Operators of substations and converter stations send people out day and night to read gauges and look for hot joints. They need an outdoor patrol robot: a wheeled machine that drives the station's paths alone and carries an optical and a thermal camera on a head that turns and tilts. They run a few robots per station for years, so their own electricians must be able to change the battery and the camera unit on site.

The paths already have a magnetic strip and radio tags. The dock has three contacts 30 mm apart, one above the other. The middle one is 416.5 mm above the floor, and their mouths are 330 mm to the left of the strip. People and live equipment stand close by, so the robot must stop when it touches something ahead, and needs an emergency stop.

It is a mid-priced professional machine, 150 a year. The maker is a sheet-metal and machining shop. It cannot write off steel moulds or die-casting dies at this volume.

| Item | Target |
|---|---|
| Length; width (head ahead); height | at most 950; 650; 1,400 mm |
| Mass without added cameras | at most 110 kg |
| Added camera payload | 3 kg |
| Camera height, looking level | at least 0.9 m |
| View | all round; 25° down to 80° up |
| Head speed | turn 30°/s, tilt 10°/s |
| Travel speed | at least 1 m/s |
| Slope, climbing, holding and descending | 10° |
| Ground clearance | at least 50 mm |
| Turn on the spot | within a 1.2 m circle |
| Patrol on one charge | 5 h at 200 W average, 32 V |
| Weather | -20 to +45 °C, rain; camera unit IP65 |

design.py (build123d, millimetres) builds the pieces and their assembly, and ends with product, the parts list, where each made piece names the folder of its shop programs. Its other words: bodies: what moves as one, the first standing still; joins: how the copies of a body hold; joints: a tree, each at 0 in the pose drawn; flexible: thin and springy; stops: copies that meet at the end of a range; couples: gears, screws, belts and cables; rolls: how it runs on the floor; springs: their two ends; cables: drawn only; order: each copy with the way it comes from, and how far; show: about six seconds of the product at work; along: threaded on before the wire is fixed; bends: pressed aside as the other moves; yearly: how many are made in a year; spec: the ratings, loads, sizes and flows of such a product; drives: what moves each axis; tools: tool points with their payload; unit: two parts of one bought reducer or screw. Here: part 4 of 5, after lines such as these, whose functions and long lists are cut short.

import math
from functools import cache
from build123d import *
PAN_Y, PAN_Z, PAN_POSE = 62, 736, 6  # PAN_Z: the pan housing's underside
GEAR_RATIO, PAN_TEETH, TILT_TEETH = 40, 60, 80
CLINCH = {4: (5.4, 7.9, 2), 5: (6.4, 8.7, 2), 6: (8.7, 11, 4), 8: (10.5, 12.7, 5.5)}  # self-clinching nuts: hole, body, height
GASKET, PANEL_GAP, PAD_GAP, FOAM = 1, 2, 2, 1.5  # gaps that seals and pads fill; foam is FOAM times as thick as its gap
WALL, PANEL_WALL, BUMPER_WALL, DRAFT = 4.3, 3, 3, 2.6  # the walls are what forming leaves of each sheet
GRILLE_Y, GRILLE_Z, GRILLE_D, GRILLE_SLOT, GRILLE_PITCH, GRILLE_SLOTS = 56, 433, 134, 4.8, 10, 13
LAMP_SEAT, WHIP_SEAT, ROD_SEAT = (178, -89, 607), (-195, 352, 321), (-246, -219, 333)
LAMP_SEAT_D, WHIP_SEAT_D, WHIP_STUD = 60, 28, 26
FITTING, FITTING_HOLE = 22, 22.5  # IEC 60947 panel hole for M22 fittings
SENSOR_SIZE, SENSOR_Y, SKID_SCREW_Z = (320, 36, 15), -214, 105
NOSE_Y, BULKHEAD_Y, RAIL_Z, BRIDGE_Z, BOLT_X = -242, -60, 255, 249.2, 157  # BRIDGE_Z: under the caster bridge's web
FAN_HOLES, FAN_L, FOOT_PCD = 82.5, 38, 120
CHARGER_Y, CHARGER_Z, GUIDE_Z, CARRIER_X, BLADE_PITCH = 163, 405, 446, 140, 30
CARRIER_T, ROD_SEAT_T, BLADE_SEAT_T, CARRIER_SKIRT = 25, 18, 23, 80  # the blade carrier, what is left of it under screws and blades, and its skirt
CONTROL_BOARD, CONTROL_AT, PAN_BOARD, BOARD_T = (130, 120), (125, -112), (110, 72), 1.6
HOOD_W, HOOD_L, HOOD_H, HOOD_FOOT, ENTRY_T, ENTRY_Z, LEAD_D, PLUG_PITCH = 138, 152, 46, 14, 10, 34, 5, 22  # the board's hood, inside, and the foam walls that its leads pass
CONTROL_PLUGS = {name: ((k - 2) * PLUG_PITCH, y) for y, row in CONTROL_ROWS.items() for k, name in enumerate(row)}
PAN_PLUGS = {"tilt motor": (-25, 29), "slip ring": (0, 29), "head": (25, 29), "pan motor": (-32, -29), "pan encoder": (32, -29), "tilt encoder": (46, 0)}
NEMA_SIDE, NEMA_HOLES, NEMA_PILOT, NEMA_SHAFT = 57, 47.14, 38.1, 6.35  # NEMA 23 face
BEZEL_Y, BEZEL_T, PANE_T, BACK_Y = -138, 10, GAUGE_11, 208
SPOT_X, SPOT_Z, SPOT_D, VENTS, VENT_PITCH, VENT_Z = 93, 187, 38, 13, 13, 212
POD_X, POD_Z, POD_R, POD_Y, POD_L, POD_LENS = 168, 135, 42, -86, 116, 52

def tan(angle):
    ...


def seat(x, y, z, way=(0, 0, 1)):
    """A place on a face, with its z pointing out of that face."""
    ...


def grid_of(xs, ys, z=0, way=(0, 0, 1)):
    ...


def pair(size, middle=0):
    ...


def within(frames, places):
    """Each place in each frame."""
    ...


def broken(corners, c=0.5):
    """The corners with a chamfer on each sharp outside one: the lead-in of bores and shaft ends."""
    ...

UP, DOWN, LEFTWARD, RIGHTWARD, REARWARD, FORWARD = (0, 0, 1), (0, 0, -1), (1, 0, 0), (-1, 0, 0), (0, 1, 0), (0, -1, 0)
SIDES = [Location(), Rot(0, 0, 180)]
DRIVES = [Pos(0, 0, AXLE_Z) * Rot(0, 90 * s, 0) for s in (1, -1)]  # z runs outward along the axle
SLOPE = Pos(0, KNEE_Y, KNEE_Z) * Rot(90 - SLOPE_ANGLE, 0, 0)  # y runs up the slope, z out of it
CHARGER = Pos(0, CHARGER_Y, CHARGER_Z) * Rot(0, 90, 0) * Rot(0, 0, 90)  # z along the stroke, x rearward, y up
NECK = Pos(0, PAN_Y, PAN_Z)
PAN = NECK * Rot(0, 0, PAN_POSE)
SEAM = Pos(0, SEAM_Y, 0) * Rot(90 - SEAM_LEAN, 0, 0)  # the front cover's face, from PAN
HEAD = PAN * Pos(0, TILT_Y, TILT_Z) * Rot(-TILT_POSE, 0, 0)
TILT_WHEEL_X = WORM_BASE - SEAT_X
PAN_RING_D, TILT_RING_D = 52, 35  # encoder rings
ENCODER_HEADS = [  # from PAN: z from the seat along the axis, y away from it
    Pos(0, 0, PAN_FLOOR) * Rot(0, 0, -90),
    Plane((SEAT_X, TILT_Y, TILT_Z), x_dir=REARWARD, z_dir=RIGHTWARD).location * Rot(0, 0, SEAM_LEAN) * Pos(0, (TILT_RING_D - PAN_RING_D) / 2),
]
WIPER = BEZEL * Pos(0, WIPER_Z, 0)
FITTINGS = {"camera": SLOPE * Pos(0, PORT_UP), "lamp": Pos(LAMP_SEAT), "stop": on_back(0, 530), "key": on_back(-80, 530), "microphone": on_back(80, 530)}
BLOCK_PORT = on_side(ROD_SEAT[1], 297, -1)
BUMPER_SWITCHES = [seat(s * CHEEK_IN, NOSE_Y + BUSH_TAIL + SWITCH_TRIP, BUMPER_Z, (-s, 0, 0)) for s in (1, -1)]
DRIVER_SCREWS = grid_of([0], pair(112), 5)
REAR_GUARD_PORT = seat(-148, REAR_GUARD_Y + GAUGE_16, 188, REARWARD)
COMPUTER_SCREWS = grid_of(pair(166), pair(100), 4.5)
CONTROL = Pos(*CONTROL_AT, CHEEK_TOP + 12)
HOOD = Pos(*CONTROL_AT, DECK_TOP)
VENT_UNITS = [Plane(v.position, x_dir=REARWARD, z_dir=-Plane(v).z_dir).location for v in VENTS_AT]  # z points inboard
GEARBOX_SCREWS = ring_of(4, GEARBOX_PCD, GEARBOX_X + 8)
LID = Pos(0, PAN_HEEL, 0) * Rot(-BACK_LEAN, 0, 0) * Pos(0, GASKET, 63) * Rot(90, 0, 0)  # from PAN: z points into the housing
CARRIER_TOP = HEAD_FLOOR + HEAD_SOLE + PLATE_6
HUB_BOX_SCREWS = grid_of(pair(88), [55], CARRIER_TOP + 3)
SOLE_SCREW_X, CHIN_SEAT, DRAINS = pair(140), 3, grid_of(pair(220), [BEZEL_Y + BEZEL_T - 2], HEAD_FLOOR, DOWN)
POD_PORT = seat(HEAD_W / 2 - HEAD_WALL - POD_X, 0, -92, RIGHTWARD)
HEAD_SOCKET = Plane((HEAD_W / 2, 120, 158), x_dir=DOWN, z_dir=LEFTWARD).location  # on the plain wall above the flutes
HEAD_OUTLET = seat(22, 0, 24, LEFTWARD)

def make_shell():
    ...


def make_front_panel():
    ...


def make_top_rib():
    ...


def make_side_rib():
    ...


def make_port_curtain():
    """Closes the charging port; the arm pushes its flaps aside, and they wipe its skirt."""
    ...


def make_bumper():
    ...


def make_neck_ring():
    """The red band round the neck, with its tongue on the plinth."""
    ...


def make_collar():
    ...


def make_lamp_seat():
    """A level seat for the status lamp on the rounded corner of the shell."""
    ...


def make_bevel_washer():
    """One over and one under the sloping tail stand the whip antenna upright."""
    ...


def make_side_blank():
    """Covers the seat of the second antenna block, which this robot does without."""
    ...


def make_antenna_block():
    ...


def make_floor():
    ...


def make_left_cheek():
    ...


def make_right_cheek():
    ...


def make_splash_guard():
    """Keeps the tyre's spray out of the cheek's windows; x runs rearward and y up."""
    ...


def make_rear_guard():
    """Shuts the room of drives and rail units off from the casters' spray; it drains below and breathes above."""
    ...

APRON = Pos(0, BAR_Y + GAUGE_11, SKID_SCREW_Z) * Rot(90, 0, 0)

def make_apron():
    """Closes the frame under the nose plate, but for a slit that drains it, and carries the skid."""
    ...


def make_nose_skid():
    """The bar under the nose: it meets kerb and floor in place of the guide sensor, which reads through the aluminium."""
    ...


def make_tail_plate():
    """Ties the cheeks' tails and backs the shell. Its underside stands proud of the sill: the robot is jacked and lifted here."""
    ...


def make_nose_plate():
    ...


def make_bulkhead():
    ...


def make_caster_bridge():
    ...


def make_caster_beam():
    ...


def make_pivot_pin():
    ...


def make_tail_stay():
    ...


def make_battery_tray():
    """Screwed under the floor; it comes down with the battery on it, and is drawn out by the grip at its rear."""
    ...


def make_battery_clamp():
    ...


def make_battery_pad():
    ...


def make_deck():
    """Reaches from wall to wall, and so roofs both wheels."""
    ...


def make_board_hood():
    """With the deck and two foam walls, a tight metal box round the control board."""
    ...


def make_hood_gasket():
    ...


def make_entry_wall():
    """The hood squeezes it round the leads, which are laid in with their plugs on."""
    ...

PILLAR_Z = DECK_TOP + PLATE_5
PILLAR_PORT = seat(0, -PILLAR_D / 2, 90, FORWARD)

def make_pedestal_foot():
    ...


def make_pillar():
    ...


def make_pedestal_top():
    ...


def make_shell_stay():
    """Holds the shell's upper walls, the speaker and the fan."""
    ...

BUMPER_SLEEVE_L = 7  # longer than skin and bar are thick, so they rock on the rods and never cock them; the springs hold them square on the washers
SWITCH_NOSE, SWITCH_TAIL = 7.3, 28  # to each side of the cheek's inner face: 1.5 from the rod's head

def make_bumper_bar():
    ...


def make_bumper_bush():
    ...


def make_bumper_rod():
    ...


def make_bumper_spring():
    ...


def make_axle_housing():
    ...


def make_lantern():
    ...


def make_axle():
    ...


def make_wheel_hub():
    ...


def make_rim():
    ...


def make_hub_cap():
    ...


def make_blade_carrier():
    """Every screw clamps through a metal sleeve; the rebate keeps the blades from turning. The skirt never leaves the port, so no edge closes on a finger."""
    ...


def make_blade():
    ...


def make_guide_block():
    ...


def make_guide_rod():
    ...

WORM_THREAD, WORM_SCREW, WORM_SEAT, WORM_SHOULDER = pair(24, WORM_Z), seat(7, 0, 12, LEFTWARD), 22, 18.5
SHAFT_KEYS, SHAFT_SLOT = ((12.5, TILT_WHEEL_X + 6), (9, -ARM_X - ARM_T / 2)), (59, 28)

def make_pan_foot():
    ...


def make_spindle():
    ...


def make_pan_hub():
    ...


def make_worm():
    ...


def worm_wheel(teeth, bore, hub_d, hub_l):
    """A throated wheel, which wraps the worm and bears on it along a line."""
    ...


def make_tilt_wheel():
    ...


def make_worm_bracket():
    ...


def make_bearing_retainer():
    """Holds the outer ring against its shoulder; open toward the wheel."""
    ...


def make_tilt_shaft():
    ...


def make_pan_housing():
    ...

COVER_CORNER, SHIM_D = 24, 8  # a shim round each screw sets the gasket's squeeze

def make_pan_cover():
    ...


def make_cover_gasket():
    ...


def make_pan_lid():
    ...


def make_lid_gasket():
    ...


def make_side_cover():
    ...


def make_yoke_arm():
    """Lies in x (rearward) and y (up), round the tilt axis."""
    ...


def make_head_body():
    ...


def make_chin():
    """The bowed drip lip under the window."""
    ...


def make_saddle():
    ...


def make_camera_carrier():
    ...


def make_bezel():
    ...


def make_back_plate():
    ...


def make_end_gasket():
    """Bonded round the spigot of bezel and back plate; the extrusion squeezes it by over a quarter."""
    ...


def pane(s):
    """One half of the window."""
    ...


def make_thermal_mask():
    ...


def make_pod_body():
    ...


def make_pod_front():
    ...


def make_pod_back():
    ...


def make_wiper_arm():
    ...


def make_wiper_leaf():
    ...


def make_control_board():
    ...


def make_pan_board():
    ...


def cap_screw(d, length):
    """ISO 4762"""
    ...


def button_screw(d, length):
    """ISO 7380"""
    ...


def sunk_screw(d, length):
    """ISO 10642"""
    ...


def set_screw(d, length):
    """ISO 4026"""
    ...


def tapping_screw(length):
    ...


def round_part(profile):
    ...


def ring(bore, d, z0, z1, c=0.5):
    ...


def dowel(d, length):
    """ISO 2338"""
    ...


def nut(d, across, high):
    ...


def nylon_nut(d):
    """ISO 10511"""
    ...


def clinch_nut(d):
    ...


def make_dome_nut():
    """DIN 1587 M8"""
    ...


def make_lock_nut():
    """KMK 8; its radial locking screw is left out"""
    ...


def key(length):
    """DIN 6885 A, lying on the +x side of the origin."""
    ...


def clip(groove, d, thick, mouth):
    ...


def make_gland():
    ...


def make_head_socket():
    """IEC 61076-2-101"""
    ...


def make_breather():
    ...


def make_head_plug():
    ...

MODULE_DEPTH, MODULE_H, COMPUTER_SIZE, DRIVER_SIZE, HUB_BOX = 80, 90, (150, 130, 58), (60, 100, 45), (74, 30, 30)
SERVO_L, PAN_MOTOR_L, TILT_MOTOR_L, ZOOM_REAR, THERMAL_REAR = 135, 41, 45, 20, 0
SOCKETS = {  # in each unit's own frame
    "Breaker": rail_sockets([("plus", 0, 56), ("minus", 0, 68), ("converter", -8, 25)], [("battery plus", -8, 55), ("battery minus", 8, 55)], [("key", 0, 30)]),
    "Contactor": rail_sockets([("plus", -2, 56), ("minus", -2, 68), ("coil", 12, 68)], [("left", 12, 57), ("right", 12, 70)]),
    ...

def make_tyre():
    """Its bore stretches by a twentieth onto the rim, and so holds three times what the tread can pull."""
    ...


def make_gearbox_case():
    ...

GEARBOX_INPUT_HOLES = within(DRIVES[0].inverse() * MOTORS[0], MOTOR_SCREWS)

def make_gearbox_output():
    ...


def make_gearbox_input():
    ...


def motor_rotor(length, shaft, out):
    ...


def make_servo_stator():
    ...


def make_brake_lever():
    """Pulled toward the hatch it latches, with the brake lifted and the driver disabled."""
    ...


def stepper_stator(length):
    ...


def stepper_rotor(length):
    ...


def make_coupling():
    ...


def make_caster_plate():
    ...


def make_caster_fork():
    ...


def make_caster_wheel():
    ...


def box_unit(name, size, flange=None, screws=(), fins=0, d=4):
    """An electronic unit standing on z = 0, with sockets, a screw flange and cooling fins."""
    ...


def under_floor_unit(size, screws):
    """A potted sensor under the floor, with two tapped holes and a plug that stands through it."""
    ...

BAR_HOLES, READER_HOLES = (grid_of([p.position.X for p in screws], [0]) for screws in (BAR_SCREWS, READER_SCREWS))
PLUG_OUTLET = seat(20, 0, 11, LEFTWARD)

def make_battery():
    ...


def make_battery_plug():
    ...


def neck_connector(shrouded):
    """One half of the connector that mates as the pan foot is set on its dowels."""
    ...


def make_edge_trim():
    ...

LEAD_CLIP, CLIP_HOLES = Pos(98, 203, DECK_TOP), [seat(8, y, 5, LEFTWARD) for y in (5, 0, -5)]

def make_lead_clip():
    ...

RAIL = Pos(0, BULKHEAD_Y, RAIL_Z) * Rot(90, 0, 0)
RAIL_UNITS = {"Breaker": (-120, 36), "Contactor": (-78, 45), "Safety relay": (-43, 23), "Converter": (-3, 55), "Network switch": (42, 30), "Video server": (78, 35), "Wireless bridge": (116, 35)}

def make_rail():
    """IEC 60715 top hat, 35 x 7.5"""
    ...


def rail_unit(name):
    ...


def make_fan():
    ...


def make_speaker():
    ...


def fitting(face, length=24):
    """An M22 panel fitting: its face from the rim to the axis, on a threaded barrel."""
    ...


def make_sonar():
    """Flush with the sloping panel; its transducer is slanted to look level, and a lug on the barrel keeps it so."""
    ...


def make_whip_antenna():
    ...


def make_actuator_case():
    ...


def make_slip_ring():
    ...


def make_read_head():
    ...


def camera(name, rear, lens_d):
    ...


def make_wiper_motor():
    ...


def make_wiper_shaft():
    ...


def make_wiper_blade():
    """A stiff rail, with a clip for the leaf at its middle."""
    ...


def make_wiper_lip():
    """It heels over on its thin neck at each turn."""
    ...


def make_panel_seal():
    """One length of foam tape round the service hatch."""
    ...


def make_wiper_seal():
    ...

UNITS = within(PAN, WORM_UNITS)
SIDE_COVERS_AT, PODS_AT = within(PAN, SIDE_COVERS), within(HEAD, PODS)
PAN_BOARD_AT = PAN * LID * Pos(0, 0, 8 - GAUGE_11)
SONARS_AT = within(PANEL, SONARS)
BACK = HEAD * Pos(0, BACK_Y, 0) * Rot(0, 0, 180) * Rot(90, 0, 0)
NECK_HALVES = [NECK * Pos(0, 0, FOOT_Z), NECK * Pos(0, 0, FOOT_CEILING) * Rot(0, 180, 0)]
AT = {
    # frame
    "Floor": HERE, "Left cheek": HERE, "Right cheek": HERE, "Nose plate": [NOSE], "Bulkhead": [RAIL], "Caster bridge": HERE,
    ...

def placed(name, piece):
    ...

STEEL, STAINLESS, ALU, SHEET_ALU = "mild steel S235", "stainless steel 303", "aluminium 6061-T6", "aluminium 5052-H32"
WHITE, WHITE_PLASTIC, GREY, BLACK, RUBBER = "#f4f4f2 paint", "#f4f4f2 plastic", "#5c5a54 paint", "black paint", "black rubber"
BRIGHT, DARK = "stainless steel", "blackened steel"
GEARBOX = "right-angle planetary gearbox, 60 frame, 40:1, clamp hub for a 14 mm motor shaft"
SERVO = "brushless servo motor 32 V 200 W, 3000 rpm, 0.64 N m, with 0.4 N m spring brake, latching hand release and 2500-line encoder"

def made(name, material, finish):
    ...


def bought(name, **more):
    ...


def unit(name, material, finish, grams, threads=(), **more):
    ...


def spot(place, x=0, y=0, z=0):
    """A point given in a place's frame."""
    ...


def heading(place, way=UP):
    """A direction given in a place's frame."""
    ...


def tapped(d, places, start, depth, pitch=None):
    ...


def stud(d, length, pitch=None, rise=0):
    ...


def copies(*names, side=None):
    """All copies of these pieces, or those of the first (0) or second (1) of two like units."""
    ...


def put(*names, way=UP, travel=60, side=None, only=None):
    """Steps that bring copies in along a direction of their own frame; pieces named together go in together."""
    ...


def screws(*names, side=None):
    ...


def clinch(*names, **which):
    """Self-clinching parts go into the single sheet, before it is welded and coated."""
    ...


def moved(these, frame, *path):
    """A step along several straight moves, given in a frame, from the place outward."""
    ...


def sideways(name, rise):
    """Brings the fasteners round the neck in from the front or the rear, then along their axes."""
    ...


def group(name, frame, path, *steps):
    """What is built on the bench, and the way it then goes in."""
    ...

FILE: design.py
def hinge(name, on, moves, place, way=UP, **more):
    return {"name": name, "type": "hinge", "on": on, "moves": moves, "at": spot(place), "axis": heading(place, way), **more}


def run(body, points, radius, frame=Location()):
    """Points and directions of a cable that runs straight from corner to corner, with round bends."""
    points = [Vector(p) for p in points]
    ways = [(b - a).normalized() for a, b in zip(points, points[1:])]
    through = [(points[0], ways[0])]
    for corner, before, after in zip(points[1:], ways, ways[1:]):
        reach = radius * tan(before.get_angle(after) / 2)
        through += [(corner - before * reach, before), (corner + after * reach, after)]
    through.append((points[-1], ways[-1]))
    kept = [through[0]] + [b for a, b in zip(through, through[1:]) if (b[0] - a[0]).length > 0.5]
    return [[body, spot(frame, *point), heading(frame, way)] for point, way in kept]


def cable(d, colour, *points, body="frame", frame=Location()):
    return {"d": d, "finish": f"{colour} rubber", "through": run(body, points, 3.2 * d, frame)}


SIDE_NAMES = ("left", "right")
WORLD = Location()
CHARGING_ARM = copies("Actuator rod", "Guide rod", "Blade carrier", "Rod sleeve", "Rod washer", "Rod screw", "Blade", "Blade screw", "Blade post", "Blade washer", "Lug screw")


def drive_steps(k):
    side, frame = SIDE_NAMES[k], DRIVES[k]
    bearing = lambda n, way: put("Axle bearing outer ring", "Axle bearing inner ring", way=way, side=k, only=slice(n, n + 1))
    return [
        *group(f"{side} gearmotor", WORLD, [(0, 232, 0), (60 * k - 30, 0, 0), (0, 0, 260)],
               put("Gearbox case", "Gearbox output", "Gearbox input", side=k), put("Servo stator", "Servo rotor", "Brake lever", way=DOWN, side=k), screws("Servo screw", side=k),
               put("Lantern", side=k), screws("Gearbox screw", side=k), put("Coupling", side=k)),
        *group(f"{side} axle", frame, [(0, 0, 80)],
               put("Axle housing", side=k), bearing(0, DOWN), put("Axle", travel=100, side=k), bearing(1, UP), [{"put": copies("Circlip", side=k), "in_place": "opened"}],
               put("Coupling key", way=LEFTWARD, travel=30, side=k), moved(copies("Hub key", side=k), frame, (4, 0, 0), (0, 0, 30)), put("Axle seal", side=k)),
        *screws("Housing screw", side=k), *group(f"{side} hub", frame, [(0, 0, 60)], put("Wheel hub", side=k), put("Seal track", way=DOWN, side=k)), *put("Axle washer", side=k), *screws("Axle screw", side=k),
    ]


def wheel_steps(k):
    wheel = group(f"{SIDE_NAMES[k]} wheel", DRIVES[k], [(0, 0, 80)], put("Rim", side=k), put("Tyre", way=DOWN, travel=80, side=k))
    return [*wheel, *put("Hub cap", side=k), *screws("Wheel bolt", side=k)]

def worm_unit_steps(k, name, path):
    axis = ("Pan", "Tilt")[k]
    built = group(name, PAN, path, put("Worm bracket", side=k), put("Worm bearing outer ring", "Worm bearing inner ring", way=DOWN, travel=80, side=k),
                 put("Bearing retainer", way=REARWARD, side=k), screws("Retainer screw", side=k),
                 group(f"{name} motor", UNITS[k], [(0, 0, -80)], put(f"{axis} stator", f"{axis} rotor"), put("Worm", side=k), screws("Worm screw", side=k)),
                 screws("Stepper screw", "Worm washer", "Worm end screw", side=k))  # the set screw is nipped up last, so the motor takes no thrust
    return built + screws("Bracket dowel", "Bracket screw", side=k)


def head_steps():
    pods = [step for k in (0, 1) for step in [
        *put("Pod body", way=LEFTWARD, side=k), *put("Pod screw", travel=110, side=k), *put("Pod plug", travel=12, side=k),
        *group(f"{SIDE_NAMES[k]} pod lamp", PODS_AT[k], [(0, 0, 80)], put("Pod front", side=k), put(("Infrared lamp", "White lamp")[k], way=DOWN)),
        *put("Pod back", way=DOWN, side=k), *screws("Pod front screw", "Pod back screw", side=k), *moved(copies("Pod grommet", side=k), PODS_AT[k], (-30, 0, 0), (0, 0, 200))]]
    pod_nuts = [step for k, s in enumerate((1, -1)) for step in moved(copies("Pod nut", side=k), HEAD, (-12 * s, 0, 0), (0, -200, 0))]
    return group("head", HEAD, [(0, 0, 60)], put("Head body"), pod_nuts, pods, put("Head socket"), moved(["Socket nut-1"], HEAD, (-20, 0, 0), (0, 200, 0)),
                 group("cameras", HEAD, [(0, -260, 0)], put("Camera carrier"), put("Zoom camera"), put("Thermal camera"), put("Head module"), screws("Camera screw", "Module screw")),
                 screws("Carrier screw"), put("Saddle", way=DOWN), screws("Saddle screw"),
                 group("face", HEAD, [(0, -90, 0)], put("Bezel"), put("End gasket", way=DOWN, side=0), put("Camera pane"), put("Thermal mask"), put("Germanium pane"), put("Illuminator"),
                       put("Wiper seal", way=DOWN), put("Wiper motor", "Wiper shaft", way=DOWN), screws("Wiper screw"),
                       group("wiper", HEAD * WIPER, [(0, 0, 30)], put("Wiper arm"), put("Wiper leaf", way=DOWN), screws("Leaf screw"), put("Wiper blade", "Wiper lip", way=RIGHTWARD)), screws("Wiper set screw")),
                 group("back", BACK, [(0, 0, 60)], put("Back plate"), put("Breather"), put("Breather nut"), put("End gasket", way=DOWN, side=1)),
                 put("Chin", way=DOWN), screws("End screw", "Chin sleeve", "Chin screw"))


def pan_steps():
    out = (0, -170, 0)
    return group("pan-tilt", WORLD, [(0, 0, 60)], put("Pan housing"),
                 group("pan bearings", PAN, [(0, 0, -60)], put("Spindle"), put("Pan bearing outer ring", "Pan bearing inner ring", travel=80, only=slice(1)), put("Pan hub", travel=80),
                       put("Pan bearing outer ring", "Pan bearing inner ring", only=slice(1, 2)), put("Pan seal", way=DOWN), put("Pan key", way=LEFTWARD, travel=30),
                       put("Pan wheel"), put("Pan encoder ring"), put("Lock nut"), put("Slip ring", "Slip ring rotor"), screws("Slip ring screw")),
                 screws("Pan hub screw"), moved(["Read head-1"], PAN, (6, 0, 0), out), screws("Floor screw"), worm_unit_steps(0, "pan drive", [out]),
                 moved(["Tilt wheel-1"], PAN, out),  # one hand holds it by its hub while the other feeds the shaft
                 group("tilt shaft", HEAD, [(260, 0, 0)], put("Tilt shaft"), put("Tilt encoder ring", travel=90), put("Tilt key", way=LEFTWARD, travel=30, only=slice(1))), screws("Tilt wheel screw"),
                 put("Tilt bearing outer ring", "Tilt bearing inner ring"), moved(["Read head-2"], PAN, (0, 0, -4), out), screws("Wall screw"), worm_unit_steps(1, "tilt drive", [(0, 0, -8), out]),
                 *[group(f"{SIDE_NAMES[k]} side cover", SIDE_COVERS_AT[k], [(0, 0, 50)], put("Side cover", side=k), put("Tilt seal", way=DOWN, side=k)) for k in (0, 1)],
                 screws("Side cover screw"), put("Pan foot", way=DOWN), screws("Spindle screw"), put("Neck plug"), screws("Connector screw", side=1), put("Neck seal", way=DOWN),
                 group("lid", PAN * LID, [(0, 0, -50)], put("Pan lid"), put("Pan standoff", way=DOWN), put("Lid gasket"), put("Lid shim"), put("Pan board"), screws("Pan board screw")), screws("Lid screw"),
                 group("cover", PAN * SEAM, [(0, 0, 60)], put("Pan cover"), put("Cover gasket", way=DOWN), put("Cover shim", way=DOWN)), screws("Cover screw"),
                 put("Tilt key", way=LEFTWARD, travel=30, only=slice(1, 2)), put("Yoke arm", side=0), put("Yoke arm", way=DOWN, side=1), put("Shaft washer"), screws("Shaft screw"), put("Gland"),
                 head_steps(), screws("Arm screw", "Head plug"))


def order():
    return [
        *put("Floor"), *clinch("Tray nut"),
        *[step for k, side in enumerate(SIDE_NAMES) for step in group(f"{side} cheek", WORLD, [(0, 0, 60)], put(f"{side.title()} cheek"), clinch("Deck nut", "Pedestal nut", side=1 - k))],
        *group("bulkhead", WORLD, [(0, -260, 0)], put("Bulkhead"), clinch("Rail nut")), *group("apron", APRON, [(0, 0, 60)], put("Apron"), clinch("Skid nut")), *put("Nose plate"),
        *group("bridge", WORLD, [(0, 0, 100)], put("Caster bridge"), clinch("Buffer nut")), *put("Tail plate"),
        *[step for k, side in enumerate(SIDE_NAMES) for step in group(f"{side} stay", SIDES[k], [(60, 0, 0)], put("Tail stay", side=k), clinch("Shell nut", only=slice(8 + k, 9 + k)))],
        *put("Splash guard", side=0), *put("Splash guard", way=DOWN, side=1), *screws("Guard screw"),
        *put("Bumper bush"), *put("Bumper switch", travel=20), *put("Switch nut", travel=35), *put("Buffer"),
        *put("Guide sensor", way=DOWN), *put("Tag reader", way=DOWN), *screws("Sensor screw"), *put("Nose skid", way=FORWARD), *screws("Skid screw"),
        *[step for k, s in enumerate((1, -1)) for step in moved(copies("Servo driver", side=k), WORLD, (0, 0, 10), (-20 * s, 0, 0), (0, 0, 250))], *screws("Driver screw"),
        *drive_steps(0), *drive_steps(1),
        *group("rear guard", WORLD, [(0, 210, 0), (0, 0, -260)], put("Rear guard"), clinch("Rear guard nut"), put("Grommet", side=1)), *screws("Rear guard screw"),
        *wheel_steps(0), *wheel_steps(1),
        *group("casters", WORLD, [(0, 0, -80)], put("Caster beam"), clinch("Caster nut"), put("Pivot bush"), put("Caster plate", "Caster fork", "Caster wheel", way=DOWN), screws("Caster bolt")),
        *put("Pivot pin", travel=130), *put("Pivot clip", way=FORWARD, travel=25),
        *group("rail", RAIL, [(0, 0, 230)], put("Rail"), *[put(name, way=LEFTWARD, travel=320) for name in RAIL_UNITS]), *screws("Rail screw"),
        *put("Bumper rod", way=DOWN, travel=112), *put("Bumper spring", travel=80), *put("Bumper bar"), *put("Bumper"), *screws("Bumper sleeve", "Bumper washer", "Bumper screw"),
        *group("deck", WORLD, [(0, 0, 60)], put("Deck"), clinch("Computer nut", "Actuator nut", "Hood nut"), clinch("Shell nut", only=slice(4, 8)), put("Edge trim", way=FORWARD), put("Lead clip"),
               put("Control standoff", way=DOWN), put("Control board"), screws("Control screw"), put("Hood gasket"), put("Entry wall", way=REARWARD), put("Board hood"), screws("Hood screw"),
               put("Computer"), screws("Computer screw"),
               group("charging arm", WORLD, [(0, 0, 80)], put("Actuator case", "Actuator rod"), put("Guide block", way=REARWARD), screws("Guide screw"), put("Guide rod", travel=240),
                     group("blades", CHARGER, [(0, 0, 100)], put("Blade carrier"), screws("Rod sleeve"), put("Blade post", way=DOWN), put("Blade"), screws("Blade screw"),
                           *[moved(copies(name), CHARGER, (0, 0, -20), (-25, 0, 0), (0, 0, -70)) for name in ("Blade washer", "Lug screw")]),
                     screws("Rod washer", "Rod screw")), screws("Actuator screw")),
        *screws("Deck screw"),
        *group("pedestal", WORLD, [(0, 0, 80)], put("Pedestal foot"), put("Pillar"),
               group("stay", WORLD, [(0, 0, 320)], put("Shell stay"), clinch("Shell nut", only=slice(4)), put("Vent stud", way=DOWN, travel=20)),
               put("Pedestal top"), screws("Foot dowel", "Foot stud"), put("Neck socket"), screws("Connector screw", side=0), put("Grommet", side=0), put("Fan"), put("Speaker"), screws("Vent nut")),
        *put("Pedestal bolt", travel=260),
        *group("shell", WORLD, [(0, 0, 560)], put("Shell"), put("Panel insert", travel=20), put("Panel seal"), put("Port curtain"), put("Side blank"), put("Neck ring"), put("Collar"), screws("Collar screw"),
               group("rod antenna", WORLD, [(-40, 0, 0)], put("Antenna block"), moved(["Rod nut-1"], WORLD, (40, 0, 0)), screws("Rod antenna")),
               screws("Block screw"), put("Bevel washer", travel=20), screws("Whip antenna", "Whip nut", "Driving camera"), put("Lamp seat"), put("Lamp base", "Lamp dome"),
               screws("Stop button", "Key switch", "Microphone", "Fitting nut")),
        *screws("Shell sleeve", "Shell screw"), *pan_steps(), *sideways("Dome nut", 12),
        *group("front panel", SLOPE, [(0, 0, 60)], put("Front panel"), screws("Sonar seal", "Sonar", "Sonar nut"), put("Top rib", way=REARWARD), put("Side rib", way=REARWARD)), *screws("Panel washer", "Panel screw"),
        # To change the battery in the field: jack the tail plate up by 100 (200 N), set it on the stands, put the block under the skid, pull both plugs, let the tray down on the air cushion
        # by its four screws, and draw it out rearward by its grip, between the casters.
        *group("battery", WORLD, [(0, 0, -260)], put("Battery tray"), put("Battery"), put("Battery pad"), put("Battery clamp", travel=260), screws("Battery screw", "Battery nut")), *screws("Tray screw"),
        *moved(copies("Battery plug"), WORLD, (0, 12, 0), (0, 0, -150)),
    ]


def out_of(place, out, x=0, y=0):
    """The first two points of a cable that leaves a face."""
    return spot(place, x, y), spot(place, x, y, out)


def port(name, socket, out, k=0):
    """The first two points of a cable that leaves a unit's socket."""
    return out_of(AT[name][k] * SOCKETS[name][socket], out)


def lead(d, colour, first, *between, to, **more):
    return cable(d, colour, *first, *between, *to[::-1], **more)


def jumper(d, colour, one, other):
    """A short lead from one rail unit to another; one and other are (name, socket)."""
    return lead(d, colour, port(*one, 3.4 * d), to=port(*other, 3.4 * d))


def into_front(name, socket, y, z):
    """The first three points of a cable that leaves the front of a rail unit, and at y turns upright, to the height z."""
    face, corner = port(name, socket, BULKHEAD_Y - MODULE_DEPTH - y)
    return face, corner, (*corner[:2], z)


def from_plug(name, out=18):
    """The first three points of a cable that rises from a plug of the control board and leaves its hood."""
    x, y = CONTROL_PLUGS[name]
    return spot(CONTROL, x, y, BOARD_T), spot(HOOD, x, y, ENTRY_Z), spot(HOOD, x, math.copysign(HOOD_L / 2 + out, y), ENTRY_Z)


def from_pan_plug(name, out):
    board_at = PAN.inverse() * PAN_BOARD_AT
    return [spot(board_at, *PAN_PLUGS[name], BOARD_T + z) for z in (0, out)]


def behind(place, depth, out=25, x=0):
    """The first two points of a cable that leaves the back of a fitting."""
    return spot(place, x, 0, -depth), spot(place, x, 0, -depth - out)


def power_cables():
    charge_plug, power_plug = within(AT["Battery plug"], [PLUG_OUTLET])
    gate_x, _, gate_z = spot(REAR_GUARD_PORT)

    def from_battery(across, rise):
        """Out of the power plug, and forward through the rear guard."""
        x, y, z = spot(power_plug)
        return (x, y - across, z + rise), (gate_x + across, y - across, z + rise), (gate_x + across, 20, gate_z + rise)
    leads = [
        lead(6, "red", from_battery(-3.5, 0), (-128, -70, gate_z), to=port("Breaker", "battery plus", 22)), lead(6, "black", from_battery(3.5, 0), (-112, -70, gate_z), to=port("Breaker", "battery minus", 22)),
        lead(3.5, "grey", from_battery(0, 5.5), (gate_x, -175, gate_z + 5.5), (gate_x, -212, 300), (gate_x + 20, -212, 359), to=port("Computer", "battery", 27)),
        *[jumper(6, colour, ("Breaker", pole), ("Contactor", pole)) for colour, pole in (("red", "plus"), ("black", "minus"))],
        jumper(5, "red", ("Breaker", "converter"), ("Converter", "supply")), jumper(3.5, "yellow", ("Safety relay", "coil"), ("Contactor", "coil")), jumper(4, "red", ("Converter", "relay"), ("Safety relay", "supply")),
        *[jumper(3.5, "red", (one, "next"), (other, "supply")) for one, other in (("Converter", "Network switch"), ("Network switch", "Video server"), ("Video server", "Wireless bridge"))],
        lead(5, "black", port("Converter", "computer", 68), to=port("Computer", "supply", 23)),
        lead(LEAD_D, "black", from_plug("supply"), (81, -206, 316), (62, -162, 316), to=into_front("Safety relay", "board", -162, 316)),
    ]
    for k, side in enumerate(SIDE_NAMES):
        leads += [
            lead(7, "orange", port("Contactor", side, 25), to=port("Servo driver", "supply", 57, k)),
            lead(7, "orange", port("Servo driver", "motor", 32, k), to=port("Servo stator", "motor", 26, k)),
            lead(5, "green", port("Servo driver", "encoder", 62, k), to=port("Servo stator", "encoder", 19, k)),
        ]
    for k, colour in enumerate(("red", "black", "blue")):  # charge plus, charge minus and the dock's signal roll on the deck in loops of radius 34 and more
        stud_at, clip_at = AT["Lug screw"][k], LEAD_CLIP * CLIP_HOLES[k]
        (_, stud_y, stud_z), (clip_x, clip_y, clip_z), (plug_x, plug_y, plug_z) = spot(stud_at), spot(clip_at), spot(charge_plug)
        edge_x, down_x, down_z = 126 + 5 * k, 142 + 5 * k, plug_z + 5 - 5 * k
        fixed = cable(4, colour, (clip_x - 16, clip_y, clip_z), (edge_x, clip_y, clip_z), (edge_x, 240, clip_z), (down_x, plug_y, 260), (down_x, plug_y, down_z), (plug_x, plug_y, down_z))
        fixed["through"][:0] = [["charging arm", point, list(way)] for point, way in (
            (spot(stud_at, z=1), RIGHTWARD), ([-66, stud_y, stud_z], RIGHTWARD), ([-66 - (stud_z - clip_z) / 2, clip_y, (stud_z + clip_z) / 2], DOWN), ([-66, clip_y, clip_z], LEFTWARD))]
        leads.append(fixed)
    return leads


def signal_cables():
    port_z, sonar_in = PILLAR_Z + PILLAR_PORT.position.Z, [place * Pos(0, 0, -24) for place in SONARS_AT]
    down_the_pillar = lambda x: (spot(NECK_HALVES[0], x), (x, PAN_Y, port_z), (x, -20, port_z))
    risen = lambda name, z: (*from_plug(name), (*from_plug(name)[2][:2], z))
    return [
        # control board; the sonars' lead has a loop, so that the panel can be laid aside and unplugged
        lead(LEAD_D, "grey", risen("sonar", 398), (103, -70, 398), (144, -70, 430), to=behind(sonar_in[3], 0, 30, -4)),
        *[lead(4, "grey", behind(sonar_in[a], 0, 15, 4), to=behind(sonar_in[b], 0, 15, -4)) for a, b in ((3, 2), (2, 0), (0, 1))],
        lead(LEAD_D, "grey", from_plug("guide", 33), (125, -218, 215), to=out_of(AT["Guide sensor"][0] * Pos(0, 0, 12), 105)),
        lead(LEAD_D, "grey", from_plug("reader", 22), (147, -207, 200), (0, -202, 182), (0, -202, 125), to=out_of(AT["Tag reader"][0] * Pos(0, 0, 12), 33)),
        lead(LEAD_D, "grey", from_plug("drivers"), (156, -206, 322), (156, -190, 250), to=port("Servo driver", "bus", 80)),
        lead(4, "grey", port("Servo driver", "link", 50), to=port("Servo driver", "link", 50, 1)),
        lead(LEAD_D, "grey", from_plug("computer"), to=port("Computer", "board", 37)),
        lead(LEAD_D, "black", risen("pan-tilt", port_z), to=down_the_pillar(4)),
        lead(LEAD_D, "black", risen("lamp", 500), to=behind(FITTINGS["lamp"], 24)),
        lead(LEAD_D, "black", risen("fan", GRILLE_Z), to=out_of(VENT_UNITS[0] * Pos(0, 0, FAN_L), 30)),
        lead(LEAD_D, "black", risen("push rod", 398), to=port("Actuator case", "board", 100)),
        # stop circuit, bumper and main switch
        lead(4, "yellow", behind(FITTINGS["stop"], 24), (-43, 120, 520), (-43, -100, 450), to=into_front("Safety relay", "stop", -204, 400)),
        lead(3.5, "yellow", port("Safety relay", "quick stop", 33), to=port("Servo driver", "quick stop", 50, 1)),
        *[lead(4, "yellow", out_of(place * Pos(0, 0, SWITCH_TAIL), 26), to=port("Servo driver", "inhibit", 38, k)) for k, place in enumerate(BUMPER_SWITCHES)],
        lead(4, "red", behind(FITTINGS["key"], 24), (-120, 120, 520), (-120, -100, 450), to=into_front("Breaker", "key", -204, 400)),
        # network, sound and video
        lead(5, "blue", into_front("Network switch", "computer", -208, 325), to=port("Computer", "network", 23)),
        jumper(4, "blue", ("Network switch", "server"), ("Video server", "network")), jumper(4, "blue", ("Network switch", "bridge"), ("Wireless bridge", "network")),
        lead(6, "blue", into_front("Network switch", "cameras", -206, 400), (49, -90, port_z), (-4, -55, port_z), to=down_the_pillar(-4)[:2]),
        cable(6, "black", spot(NECK_HALVES[1]), spot(NECK, z=33)),
        lead(3.5, "black", behind(FITTINGS["camera"], 24), (90, -110, 440), to=into_front("Video server", "camera", -210, 395)),
        lead(3.5, "black", behind(FITTINGS["microphone"], 24), (78, 120, 520), (78, -60, 440), to=into_front("Video server", "microphone", -212, 395)),
        lead(3.5, "black", out_of(VENT_UNITS[1] * Pos(0, 0, 44), 30), (-90, -35, 400), (66, -45, 395), to=into_front("Video server", "speaker", -210, 395)),
        lead(3, "black", behind(Pos(ROD_SEAT), 10, ROD_SEAT[2] - 10 - BLOCK_PORT.position.Z), (-215, ROD_SEAT[1], BLOCK_PORT.position.Z), (-165, -218, 316), (-130, -153, 316), to=into_front("Wireless bridge", "rod", -153, 316)),
        lead(3, "black", behind(Pos(WHIP_SEAT), WHIP_STUD, 14), (-186, 220, 318), (-186, -204, 318), (-160, -204, 318), (-140, -147, 312), (100, -147, 312), to=into_front("Wireless bridge", "whip", -153, 312)),
    ]


def pan_cables():
    in_pan = lambda d, colour, *points: cable(d, colour, *points, body="pan", frame=PAN)
    in_head = lambda d, socket, out, *points: cable(d, "black", *port("Head module", socket, out), *[spot(HEAD, *p) for p in points], body="head")
    plug_x, plug_y, plug_z = spot(HEAD_SOCKET * HEAD_OUTLET)
    slot_x, port_y = SHAFT_SLOT[0] - 5, POD_Y - POD_PORT.position.Z
    trunk = in_pan(5, "black", *from_pan_plug("head", 30), (slot_x, 5, 100), (slot_x, 5, 150))
    trunk["through"] += run("head", [(slot_x, -22, 33), (slot_x, 0, 33), (slot_x, 0, 0), (162, 0, 0), (plug_x, plug_y, plug_z - 40), (plug_x, plug_y, plug_z)], 16, HEAD)
    return [
        in_pan(5, "black", *from_pan_plug("slip ring", 40), (0, 0, 104), (0, 0, 80)),
        in_pan(3.5, "grey", *from_pan_plug("pan motor", 18), (-66, 30, 45), (-66, -9.6, 45)),
        in_pan(3.5, "grey", *from_pan_plug("tilt motor", 22), (-7, 45, 98), (-7, -15, 110), (TILT_WHEEL_X + NEMA_SIDE / 2, -15, 110)),
        in_pan(3.5, "green", *from_pan_plug("pan encoder", 22), *out_of(ENCODER_HEADS[0] * seat(-12, 54, 26, RIGHTWARD), 16)[::-1]),
        in_pan(3.5, "green", *from_pan_plug("tilt encoder", 22), *out_of(ENCODER_HEADS[1] * seat(0, 60, 12, REARWARD), 24)[::-1]),
        trunk,
        in_head(5, "trunk", 30, *behind(HEAD_SOCKET, 10)[::-1]), in_head(3.5, "wiper", HUB_BOX_SCREWS[0].position.Y - HUB_BOX[1] / 2 - (BEZEL_Y + BEZEL_T + 46)),
        *[cable(4, "black", port("Head module", name, 0)[0], port(name, "module", 0)[0], body="head") for name in ("Zoom camera", "Thermal camera")],
        *[in_head(3.5, f"spot {s}", SPOT_Z - CARRIER_TOP - HUB_BOX[2], (s * SPOT_X, 55, SPOT_Z), (s * SPOT_X, BEZEL_Y + 30, SPOT_Z)) for s in (1, -1)],
        *[in_head(3.5, f"pod {s}", 68, (98 * s, port_y, POD_Z), (s * POD_X, port_y, POD_Z), (s * POD_X, POD_Y + 60, POD_Z)) for s in (1, -1)],
    ]


if __name__ == "__main__":
    assembly = Compound(children=[
        *placed("Floor", make_floor()),  # Floor
        *placed("Left cheek", make_left_cheek()),  # Left cheek
        *placed("Right cheek", make_right_cheek()),  # Right cheek
        *placed("Nose plate", make_nose_plate()),  # Nose plate
        *placed("Bulkhead", make_bulkhead()),  # Bulkhead
        *placed("Caster bridge", make_caster_bridge()),  # Caster bridge
        *placed("Tail stay", make_tail_stay()),  # Tail stay
        *placed("Tail plate", make_tail_plate()),  # Tail plate
        *placed("Apron", make_apron()),  # Apron
        *placed("Nose skid", make_nose_skid()),  # Nose skid
        *placed("Skid screw", button_screw(5, 10)),  # Skid screw
        *placed("Skid nut", clinch_nut(5)),  # Skid nut
        *placed("Splash guard", make_splash_guard()),  # Splash guard
        *placed("Guard screw", button_screw(4, 6)),  # Guard screw
        *placed("Rear guard", make_rear_guard()),  # Rear guard
        *placed("Rear guard screw", button_screw(4, 12)),  # Rear guard screw
        *placed("Rear guard nut", clinch_nut(4)),  # Rear guard nut
        *placed("Deck", make_deck()),  # Deck
        *placed("Deck screw", cap_screw(6, 12)),  # Deck screw
        *placed("Deck nut", clinch_nut(6)),  # Deck nut
        *placed("Edge trim", make_edge_trim()),  # Edge trim
        *placed("Lead clip", make_lead_clip()),  # Lead clip
        *placed("Pedestal foot", make_pedestal_foot()),  # Pedestal foot
        *placed("Pillar", make_pillar()),  # Pillar
        *placed("Shell stay", make_shell_stay()),  # Shell stay
        *placed("Pedestal top", make_pedestal_top()),  # Pedestal top
        *placed("Pedestal bolt", cap_screw(8, 20)),  # Pedestal bolt
        *placed("Pedestal nut", clinch_nut(8)),  # Pedestal nut
        *placed("Grommet", round_part([(9, -7), (12.3, -7), (12.3, 0), (15, 0), (15, 2, 1), (9, 2)])),  # Grommet
        *placed("Gearbox case", make_gearbox_case()),  # Gearbox case
        *placed("Gearbox output", make_gearbox_output()),  # Gearbox output
        *placed("Gearbox input", make_gearbox_input()),  # Gearbox input
        *placed("Servo stator", make_servo_stator()),  # Servo stator
        *placed("Servo rotor", motor_rotor(SERVO_L, 14, 28)),  # Servo rotor
        *placed("Brake lever", make_brake_lever()),  # Brake lever
        *placed("Servo screw", cap_screw(4, 16)),  # Servo screw
        *placed("Lantern", make_lantern()),  # Lantern
        *placed("Gearbox screw", cap_screw(5, 16)),  # Gearbox screw
        *placed("Coupling", make_coupling()),  # Coupling
        *placed("Axle housing", make_axle_housing()),  # Axle housing
        *placed("Housing screw", cap_screw(6, 25)),  # Housing screw
        *placed("Axle", make_axle()),  # Axle
        *placed("Axle bearing outer ring", ring(34.2, 52, 0, 15)),  # Axle bearing outer ring
        *placed("Axle bearing inner ring", ring(25, 33.6, 0, 15)),  # Axle bearing inner ring
        *placed("Circlip", clip(23.9, 30, 1.2, 4)),  # Circlip
        *placed("Axle seal", ring(35, 52, 0, 7)),  # Axle seal
        *placed("Coupling key", key(16)),  # Coupling key
        *placed("Hub key", key(20)),  # Hub key
        *placed("Wheel hub", make_wheel_hub()),  # Wheel hub
        *placed("Seal track", ring(30, 35, 0, 13)),  # Seal track
        *placed("Axle washer", ring(6.4, 25, 0, 2, 0)),  # Axle washer
        *placed("Axle screw", button_screw(6, 16)),  # Axle screw
        *placed("Rim", make_rim()),  # Rim
        *placed("Tyre", make_tyre()),  # Tyre
        *placed("Hub cap", make_hub_cap()),  # Hub cap
        *placed("Wheel bolt", sunk_screw(8, 30)),  # Wheel bolt
        *placed("Caster beam", make_caster_beam()),  # Caster beam
        *placed("Pivot bush", round_part(broken([(8, 2), (13, 2), (13, 0), (10.01, 0), (10.01, -8), (8, -8)], 0.3))),  # Pivot bush
        *placed("Pivot pin", make_pivot_pin()),  # Pivot pin
        *placed("Pivot clip", clip(12, 23, 1.3, 10.4)),  # Pivot clip
        *placed("Buffer", round_part([(0, -13), (4, -13), (4, 0), (15, 0), (15, 45), (0, 45)])),  # Buffer
        *placed("Buffer nut", clinch_nut(8)),  # Buffer nut
        *placed("Caster plate", make_caster_plate()),  # Caster plate
        *placed("Caster fork", make_caster_fork()),  # Caster fork
        *placed("Caster wheel", make_caster_wheel()),  # Caster wheel
        *placed("Caster bolt", button_screw(8, 16)),  # Caster bolt
        *placed("Caster nut", clinch_nut(8)),  # Caster nut
        *placed("Bumper", make_bumper()),  # Bumper
        *placed("Bumper bar", make_bumper_bar()),  # Bumper bar
        *placed("Bumper screw", cap_screw(6, 20)),  # Bumper screw
        *placed("Bumper sleeve", ring(6.2, 8, 0, BUMPER_SLEEVE_L, 0)),  # Bumper sleeve
        *placed("Bumper washer", ring(6.4, 12, 0, 1.6, 0)),  # Bumper washer
        *placed("Bumper rod", make_bumper_rod()),  # Bumper rod
        *placed("Bumper bush", make_bumper_bush()),  # Bumper bush
        *placed("Bumper spring", make_bumper_spring()),  # Bumper spring
        *placed("Bumper switch", round_part([(0, -SWITCH_NOSE), (6, -SWITCH_NOSE), (6, SWITCH_TAIL), (0, SWITCH_TAIL)])),  # Bumper switch
        *placed("Switch nut", nut(12, 18, 6)),  # Switch nut
        *placed("Guide sensor", under_floor_unit(SENSOR_SIZE, BAR_HOLES)),  # Guide sensor
        *placed("Tag reader", under_floor_unit((130, 80, 14), READER_HOLES)),  # Tag reader
        *placed("Sensor screw", cap_screw(5, 10)),  # Sensor screw
        *placed("Servo driver", box_unit("Servo driver", DRIVER_SIZE, (60, 122), DRIVER_SCREWS, d=3)),  # Servo driver
        *placed("Driver screw", cap_screw(3, 8)),  # Driver screw
        *placed("Battery tray", make_battery_tray()),  # Battery tray
        *placed("Tray screw", button_screw(6, 12)),  # Tray screw
        *placed("Tray nut", clinch_nut(6)),  # Tray nut
        *placed("Battery", make_battery()),  # Battery
        *placed("Battery plug", make_battery_plug()),  # Battery plug
        *placed("Battery pad", make_battery_pad()),  # Battery pad
        *placed("Battery clamp", make_battery_clamp()),  # Battery clamp
        *placed("Battery screw", button_screw(6, 14)),  # Battery screw
        *placed("Battery nut", nylon_nut(6)),  # Battery nut
        *placed("Rail", make_rail()),  # Rail
        *placed("Rail screw", button_screw(5, 8)),  # Rail screw
        *placed("Rail nut", clinch_nut(5)),  # Rail nut
        *placed("Breaker", rail_unit("Breaker")),  # Breaker
        *placed("Contactor", rail_unit("Contactor")),  # Contactor
        *placed("Safety relay", rail_unit("Safety relay")),  # Safety relay
        *placed("Converter", rail_unit("Converter")),  # Converter
        *placed("Network switch", rail_unit("Network switch")),  # Network switch
        *placed("Video server", rail_unit("Video server")),  # Video server
        *placed("Wireless bridge", rail_unit("Wireless bridge")),  # Wireless bridge
        *placed("Computer", box_unit("Computer", COMPUTER_SIZE, (180, 130), COMPUTER_SCREWS, 13)),  # Computer
        *placed("Computer screw", cap_screw(4, 10)),  # Computer screw
        *placed("Computer nut", clinch_nut(4)),  # Computer nut
        *placed("Control board", make_control_board()),  # Control board
        *placed("Control standoff", ring(3, 4.2, 0, 12, 0)),  # Control standoff
        *placed("Control screw", cap_screw(3, 8)),  # Control screw
        *placed("Board hood", make_board_hood()),  # Board hood
        *placed("Hood gasket", make_hood_gasket()),  # Hood gasket
        *placed("Entry wall", make_entry_wall()),  # Entry wall
        *placed("Hood screw", cap_screw(4, 10)),  # Hood screw
        *placed("Hood nut", clinch_nut(4)),  # Hood nut
        *placed("Fan", make_fan()),  # Fan
        *placed("Speaker", make_speaker()),  # Speaker
        *placed("Vent stud", round_part([(0, 0), (2, 0), (2, 14.5), (1.55, 15), (0, 15)])),  # Vent stud
        *placed("Vent nut", nylon_nut(4)),  # Vent nut
        *placed("Actuator case", make_actuator_case()),  # Actuator case
        *placed("Actuator rod", round_part([(0, -70), (12, -70), (12, -60), (10, -60), (10, CARRIER_X), (3, CARRIER_X), (3, CARRIER_X - 15), (0, CARRIER_X - 15)])),  # Actuator rod
        *placed("Actuator screw", cap_screw(4, 10)),  # Actuator screw
        *placed("Actuator nut", clinch_nut(4)),  # Actuator nut
        *placed("Guide block", make_guide_block()),  # Guide block
        *placed("Guide screw", cap_screw(4, 45)),  # Guide screw
        *placed("Guide rod", make_guide_rod()),  # Guide rod
        *placed("Blade carrier", make_blade_carrier()),  # Blade carrier
        *placed("Rod sleeve", ring(6.2, 10, 0, ROD_SEAT_T, 0)),  # Rod sleeve
        *placed("Rod washer", ring(6.4, 12, 0, 1.6, 0)),  # Rod washer
        *placed("Rod screw", cap_screw(6, 30)),  # Rod screw
        *placed("Blade", make_blade()),  # Blade
        *placed("Blade screw", cap_screw(5, 12)),  # Blade screw
        *placed("Blade post", nut(5, 8, BLADE_SEAT_T)),  # Blade post
        *placed("Blade washer", ring(5.3, 10, 0, 1, 0)),  # Blade washer
        *placed("Lug screw", button_screw(5, 10)),  # Lug screw
        *placed("Shell", make_shell()),  # Shell
        *placed("Shell sleeve", round_part([(2.6, -WALL), (4, -WALL), (4, 0), (7, 0), (7, 1), (2.6, 1)])),  # Shell sleeve
        *placed("Shell screw", button_screw(5, 12)),  # Shell screw
        *placed("Shell nut", clinch_nut(5)),  # Shell nut
        *placed("Port curtain", make_port_curtain()),  # Port curtain
        *placed("Neck ring", make_neck_ring()),  # Neck ring
        *placed("Collar", make_collar()),  # Collar
        *placed("Collar screw", tapping_screw(25)),  # Collar screw
        *placed("Lamp seat", make_lamp_seat()),  # Lamp seat
        *placed("Bevel washer", make_bevel_washer()),  # Bevel washer
        *placed("Antenna block", make_antenna_block()),  # Antenna block
        *placed("Block screw", tapping_screw(16)),  # Block screw
        *placed("Side blank", make_side_blank()),  # Side blank
        *placed("Rod antenna", round_part([(0, -10), (6, -10), (6, 0), (9, 0), (9, 36), (4.5, 105), (4.5, 180, 3), (0, 180)])),  # Rod antenna
        *placed("Whip antenna", make_whip_antenna()),  # Whip antenna
        *placed("Rod nut", nut(12, 18, 6)),  # Rod nut
        *placed("Whip nut", nut(12, 18, 6)),  # Whip nut
        *placed("Driving camera", fitting([(17, 0), (17, 6, 2), (10, 6), (9, 3), (0, 5)])),  # Driving camera
        *placed("Lamp base", fitting([(27, 0), (27, 12), (0, 12)])),  # Lamp base
        *placed("Lamp dome", round_part([(0, 12), (25.5, 12), (25.5, 39, 25), (0, 39)])),  # Lamp dome
        *placed("Stop button", fitting([(15, 0), (15, 8), (9, 8), (9, 16), (20, 16), (20, 28, 7), (0, 28)])),  # Stop button
        *placed("Key switch", fitting([(15, 0), (15, 8, 2), (0, 8)])),  # Key switch
        *placed("Microphone", fitting([(14, 0), (14, 5, 2), (0, 5)])),  # Microphone
        *placed("Fitting nut", nut(FITTING, 27, 5)),  # Fitting nut
        *placed("Panel insert", round_part([(2.5, -WALL - PANEL_GAP), (3.5, -WALL - PANEL_GAP), (3.5, 0), (5, 0), (5, 2), (2.5, 2)])),  # Panel insert
        *placed("Front panel", make_front_panel()),  # Front panel
        *placed("Top rib", make_top_rib()),  # Top rib
        *placed("Side rib", make_side_rib()),  # Side rib
        *placed("Panel seal", make_panel_seal()),  # Panel seal
        *placed("Panel screw", button_screw(5, 14)),  # Panel screw
        *placed("Panel washer", ring(5.2, 10, 0, 1.2 * GASKET, 0)),  # Panel washer
        *placed("Sonar seal", ring(22.2, 30, 0, 1.2 * GASKET, 0)),  # Sonar seal
        *placed("Sonar", make_sonar()),  # Sonar
        *placed("Sonar nut", nut(FITTING, 27, 5)),  # Sonar nut
        *placed("Foot stud", set_screw(8, 50)),  # Foot stud
        *placed("Dome nut", make_dome_nut()),  # Dome nut
        *placed("Foot dowel", dowel(6, 20)),  # Foot dowel
        *placed("Neck seal", ring(140, 150, 0, 8, 0)),  # Neck seal
        *placed("Neck socket", neck_connector(True)),  # Neck socket
        *placed("Neck plug", neck_connector(False)),  # Neck plug
        *placed("Connector screw", cap_screw(3, 8)),  # Connector screw
        *placed("Pan foot", make_pan_foot()),  # Pan foot
        *placed("Spindle", make_spindle()),  # Spindle
        *placed("Spindle screw", cap_screw(5, 25)),  # Spindle screw
        *placed("Pan bearing inner ring", ring(40, 50.4, 0, 12)),  # Pan bearing inner ring
        *placed("Pan bearing outer ring", ring(51, 62, 0, 12)),  # Pan bearing outer ring
        *placed("Pan seal", ring(47.96, 62, 0, 8)),  # Pan seal
        *placed("Pan hub", make_pan_hub()),  # Pan hub
        *placed("Pan hub screw", cap_screw(4, 16)),  # Pan hub screw
        *placed("Pan key", key(14)),  # Pan key
        *placed("Pan wheel", worm_wheel(PAN_TEETH, 40, 50, 5)),  # Pan wheel
        *placed("Pan encoder ring", ring(40.04, PAN_RING_D, 0, 5)),  # Pan encoder ring
        *placed("Lock nut", make_lock_nut()),  # Lock nut
        *placed("Slip ring", make_slip_ring()),  # Slip ring
        *placed("Slip ring rotor", round_part([(0, 44.1), (6, 44.1), (6, 59.9), (4, 59.9), (4, 80), (0, 80)])),  # Slip ring rotor
        *placed("Slip ring screw", cap_screw(3, 10)),  # Slip ring screw
        *placed("Pan housing", make_pan_housing()),  # Pan housing
        *placed("Pan cover", make_pan_cover()),  # Pan cover
        *placed("Cover gasket", make_cover_gasket()),  # Cover gasket
        *placed("Cover shim", ring(4.1, SHIM_D, 0, GASKET, 0)),  # Cover shim
        *placed("Cover screw", button_screw(4, 16)),  # Cover screw
        *placed("Pan lid", make_pan_lid()),  # Pan lid
        *placed("Lid gasket", make_lid_gasket()),  # Lid gasket
        *placed("Lid shim", ring(4.1, SHIM_D, 0, GASKET, 0)),  # Lid shim

        *placed("Lid screw", button_screw(4, 12)),  # Lid screw
        *placed("Pan board", make_pan_board()),  # Pan board
        *placed("Pan standoff", ring(3, 4.2, 0, 8, 0)),  # Pan standoff
        *placed("Pan board screw", cap_screw(3, 8)),  # Pan board screw
        *placed("Read head", make_read_head()),  # Read head
        *placed("Floor screw", sunk_screw(4, 20)),  # Floor screw
        *placed("Wall screw", sunk_screw(4, 16)),  # Wall screw
        *placed("Worm bracket", make_worm_bracket()),  # Worm bracket
        *placed("Bracket dowel", dowel(4, 16)),  # Bracket dowel
        *placed("Bracket screw", button_screw(5, 14)),  # Bracket screw
        *placed("Bearing retainer", make_bearing_retainer()),  # Bearing retainer
        *placed("Retainer screw", button_screw(3, 16)),  # Retainer screw
        *placed("Pan stator", stepper_stator(PAN_MOTOR_L)),  # Pan stator
        *placed("Pan rotor", stepper_rotor(PAN_MOTOR_L)),  # Pan rotor
        *placed("Tilt stator", stepper_stator(TILT_MOTOR_L)),  # Tilt stator
        *placed("Tilt rotor", stepper_rotor(TILT_MOTOR_L)),  # Tilt rotor
        *placed("Stepper screw", cap_screw(4, 10)),  # Stepper screw
        *placed("Worm", make_worm()),  # Worm
        *placed("Worm screw", set_screw(4, 4)),  # Worm screw
        *placed("Worm washer", ring(4.3, 12, 0, 1, 0)),  # Worm washer
        *placed("Worm end screw", button_screw(4, 8)),  # Worm end screw
        *placed("Worm bearing outer ring", ring(13.4, WORM_SEAT, 0, 11, 0.3)),  # Worm bearing outer ring
        *placed("Worm bearing inner ring", ring(8, 12.8, 0, 11, 0.3)),  # Worm bearing inner ring
        *placed("Tilt shaft", make_tilt_shaft()),  # Tilt shaft
        *placed("Tilt wheel", make_tilt_wheel()),  # Tilt wheel
        *placed("Tilt wheel screw", set_screw(5, 8)),  # Tilt wheel screw
        *placed("Tilt key", key(14)),  # Tilt key
        *placed("Tilt encoder ring", ring(25.04, TILT_RING_D, 0, 5)),  # Tilt encoder ring
        *placed("Tilt bearing outer ring", ring(27.6, 42, 0, 12)),  # Tilt bearing outer ring
        *placed("Tilt bearing inner ring", ring(20, 27, 0, 12)),  # Tilt bearing inner ring
        *placed("Tilt seal", ring(20, 30, 0, 7)),  # Tilt seal
        *placed("Side cover", make_side_cover()),  # Side cover
        *placed("Side cover screw", cap_screw(4, 12)),  # Side cover screw
        *placed("Yoke arm", make_yoke_arm()),  # Yoke arm
        *placed("Shaft washer", ring(6.4, 25, 0, 2, 0)),  # Shaft washer
        *placed("Shaft screw", button_screw(6, 12)),  # Shaft screw
        *placed("Arm screw", button_screw(5, 30)),  # Arm screw
        *placed("Gland", make_gland()),  # Gland
        *placed("Head socket", make_head_socket()),  # Head socket
        *placed("Socket nut", nut(12, 18, 6)),  # Socket nut
        *placed("Head plug", make_head_plug()),  # Head plug
        *placed("Head body", make_head_body()),  # Head body
        *placed("Saddle", make_saddle()),  # Saddle
        *placed("Saddle screw", sunk_screw(5, 20)),  # Saddle screw
        *placed("Camera carrier", make_camera_carrier()),  # Camera carrier
        *placed("Carrier screw", button_screw(5, 10)),  # Carrier screw
        *placed("Zoom camera", camera("Zoom camera", ZOOM_REAR, 58)),  # Zoom camera
        *placed("Thermal camera", camera("Thermal camera", THERMAL_REAR, 48)),  # Thermal camera
        *placed("Camera screw", sunk_screw(4, 12)),  # Camera screw
        *placed("Head module", box_unit("Head module", HUB_BOX, (98, 30), grid_of(pair(88), [0], 3), d=3)),  # Head module
        *placed("Module screw", cap_screw(3, 8)),  # Module screw
        *placed("Bezel", make_bezel()),  # Bezel
        *placed("Back plate", make_back_plate()),  # Back plate
        *placed("Breather", make_breather()),  # Breather
        *placed("Breather nut", nut(12, 18, 6)),  # Breather nut
        *placed("End gasket", make_end_gasket()),  # End gasket
        *placed("End screw", button_screw(5, 12)),  # End screw
        *placed("Chin", make_chin()),  # Chin
        *placed("Chin sleeve", ring(5.2, 8, 0, CHIN_SEAT, 0)),  # Chin sleeve
        *placed("Chin screw", button_screw(5, 14)),  # Chin screw
        *placed("Camera pane", pane(-1)),  # Camera pane
        *placed("Thermal mask", make_thermal_mask()),  # Thermal mask
        *placed("Germanium pane", round_part([(0, -PANE_T), (28, -PANE_T), (28, 0), (0, 0)])),  # Germanium pane
        *placed("Illuminator", round_part([(0, -30), (SPOT_D / 2 - 0.05, -30), (SPOT_D / 2 - 0.05, 0), (15, 0), (9, -5), (0, -2)])),  # Illuminator
        *placed("Pod body", make_pod_body()),  # Pod body
        *placed("Pod front", make_pod_front()),  # Pod front
        *placed("Pod back", make_pod_back()),  # Pod back
        *placed("Pod screw", button_screw(4, 16)),  # Pod screw
        *placed("Pod nut", clinch_nut(4)),  # Pod nut
        *placed("Pod plug", round_part(broken([(0, -7), (4.6, -7), (4.6, -2.5), (0, -2.5)]))),  # Pod plug
        *placed("Pod grommet", round_part([(3, -13), (5.2, -13), (5.2, 0), (7, 0), (7, 2, 1), (3, 2)])),  # Pod grommet
        *placed("Infrared lamp", round_part([(0, -60), (32, -60), (32, 0), (POD_LENS / 2 - 0.1, 0), (POD_LENS / 2 - 0.1, 4), (0, 5)])),  # Infrared lamp
        *placed("White lamp", round_part([(0, -60), (32, -60), (32, 0), (POD_LENS / 2 - 0.1, 0), (POD_LENS / 2 - 0.1, 4), (0, 5)])),  # White lamp
        *placed("Pod front screw", button_screw(4, 14)),  # Pod front screw
        *placed("Pod back screw", button_screw(4, 10)),  # Pod back screw
        *placed("Wiper motor", make_wiper_motor()),  # Wiper motor
        *placed("Wiper shaft", make_wiper_shaft()),  # Wiper shaft
        *placed("Wiper screw", cap_screw(3, 8)),  # Wiper screw
        *placed("Wiper seal", make_wiper_seal()),  # Wiper seal
        *placed("Wiper arm", make_wiper_arm()),  # Wiper arm
        *placed("Wiper leaf", make_wiper_leaf()),  # Wiper leaf
        *placed("Leaf screw", cap_screw(2, 4)),  # Leaf screw
        *placed("Wiper blade", make_wiper_blade()),  # Wiper blade
        *placed("Wiper lip", make_wiper_lip()),  # Wiper lip
        *placed("Wiper set screw", set_screw(4, 10)),  # Wiper set screw
    ])


product = {
    "name": "Substation inspection robot",
    "yearly": 150,
    "pieces": {
        "Floor": made("Floor", STEEL, GREY),
        "Left cheek": made("Left cheek", STEEL, GREY),
        "Right cheek": made("Right cheek", STEEL, GREY),
        "Nose plate": made("Nose plate", STEEL, GREY),
        "Bulkhead": made("Bulkhead", STEEL, GREY),
        "Caster bridge": made("Caster bridge", STEEL, GREY),
        "Tail stay": made("Tail stay", STEEL, GREY),
        "Tail plate": made("Tail plate", STEEL, GREY),
        "Apron": made("Apron", STEEL, GREY),
        "Nose skid": made("Nose skid", SHEET_ALU, WHITE),
        "Skid screw": bought("ISO7380 M5x10", finish=BRIGHT),
        "Skid nut": bought("CLINCH M5"),
        "Splash guard": made("Splash guard", SHEET_ALU, GREY),
        "Guard screw": bought("ISO7380 M4x6", finish=BRIGHT),
        "Rear guard": made("Rear guard", SHEET_ALU, "aluminium"),
        "Rear guard screw": bought("ISO7380 M4x12", finish=BRIGHT),
        "Rear guard nut": bought("CLINCH M4"),
        "Deck": made("Deck", SHEET_ALU, "aluminium"),
        "Deck screw": bought("ISO4762 M6x12"),
        "Deck nut": bought("CLINCH M6"),
        "Edge trim": unit("self-adhesive edge trim for 3 mm sheet", "rubber EPDM", RUBBER, 12),
        "Lead clip": unit("self-adhesive clamp for three 4 mm leads", "PA6", "black plastic", 3),
        "Pedestal foot": made("Pedestal foot", STEEL, GREY),
        "Pillar": made("Pillar", STEEL, GREY),
        "Shell stay": made("Shell stay", STEEL, GREY),
        "Pedestal top": made("Pedestal top", STEEL, GREY),
        "Pedestal bolt": bought("ISO4762 M8x20"),
        "Pedestal nut": unit("self-clinching nut M8", "steel", "zinc steel", 3, tapped(8, [Pos(0, 0, CLINCH[8][2])], 0, CLINCH[8][2] + 0.9)),
        "Grommet": unit("cable grommet for a 24 mm hole", "rubber EPDM", RUBBER, 3),
        "Gearbox case": unit(GEARBOX, "steel", "steel", 1350, tapped(5, GEARBOX_SCREWS, 8, 18) + tapped(4, GEARBOX_INPUT_HOLES, 7, 19)),
        "Gearbox output": unit(GEARBOX, "steel", "steel", 300),
        "Gearbox input": unit(GEARBOX, "steel", "steel", 70),
        "Servo stator": unit(SERVO, "aluminium", BLACK, 1150),
        "Servo rotor": unit(SERVO, "steel", "steel", 400),
        "Brake lever": unit(SERVO, "steel", "red paint", 20),
        "Servo screw": bought("ISO4762 M4x16"),
        "Lantern": made("Lantern", ALU, "aluminium"),
        "Gearbox screw": bought("ISO4762 M5x16"),
        "Coupling": unit("Oldham coupling 38 x 44, steel with bronze slider, keyed clamp hubs 14 and 20, 80 N m rated", "steel", "steel", 290),
        "Axle housing": made("Axle housing", ALU, "aluminium"),
        "Housing screw": bought("ISO4762 M6x25"),
        "Axle": made("Axle", "steel C45", "steel"),
        "Axle bearing outer ring": bought("BEARING 6205"),
        "Axle bearing inner ring": bought("BEARING 6205"),
        "Circlip": unit("circlip DIN 471 25 x 1.2", "spring steel", "blackened steel", 2, flexible=True),
        "Axle seal": unit("lip seal with dust lip DIN 3760 AS 35 x 52 x 7", "rubber NBR", RUBBER, 14),
        "Coupling key": unit("parallel key DIN 6885 A 6 x 6 x 16", "steel", "steel", 4),
        "Hub key": unit("parallel key DIN 6885 A 6 x 6 x 20", "steel", "steel", 5),
        "Wheel hub": made("Wheel hub", ALU, "aluminium"),
        "Seal track": unit("hardened and ground ring IR 30 x 35 x 13, stainless", "stainless steel 420", BRIGHT, 26),
        "Axle washer": unit("mudguard washer 6.4 x 25 x 2", "stainless steel", "stainless steel", 7),
        "Axle screw": bought("ISO7380 M6x16", finish=BRIGHT),
        "Rim": made("Rim", ALU, WHITE),
        "Tyre": unit("solid treaded press-on tyre 280 x 70", "rubber NR", RUBBER, 2700),
        "Hub cap": made("Hub cap", ALU, WHITE),
        "Wheel bolt": bought("ISO10642 M8x30", finish=BRIGHT),
        "Caster beam": made("Caster beam", STEEL, GREY),
        "Pivot bush": unit("flanged bronze bush 16 x 20 x 10", "sintered bronze", "bronze", 12),
        "Pivot pin": made("Pivot pin", STAINLESS, "stainless steel"),
        "Pivot clip": bought("DIN6799 12"),
        "Buffer": unit("rubber buffer 30 x 45 with M8 stud", "rubber NR", RUBBER, 55, stud(8, 13)),
        "Buffer nut": unit("self-clinching nut M8", "steel", "zinc steel", 3, tapped(8, [Pos(0, 0, CLINCH[8][2])], 0, CLINCH[8][2] + 0.9)),
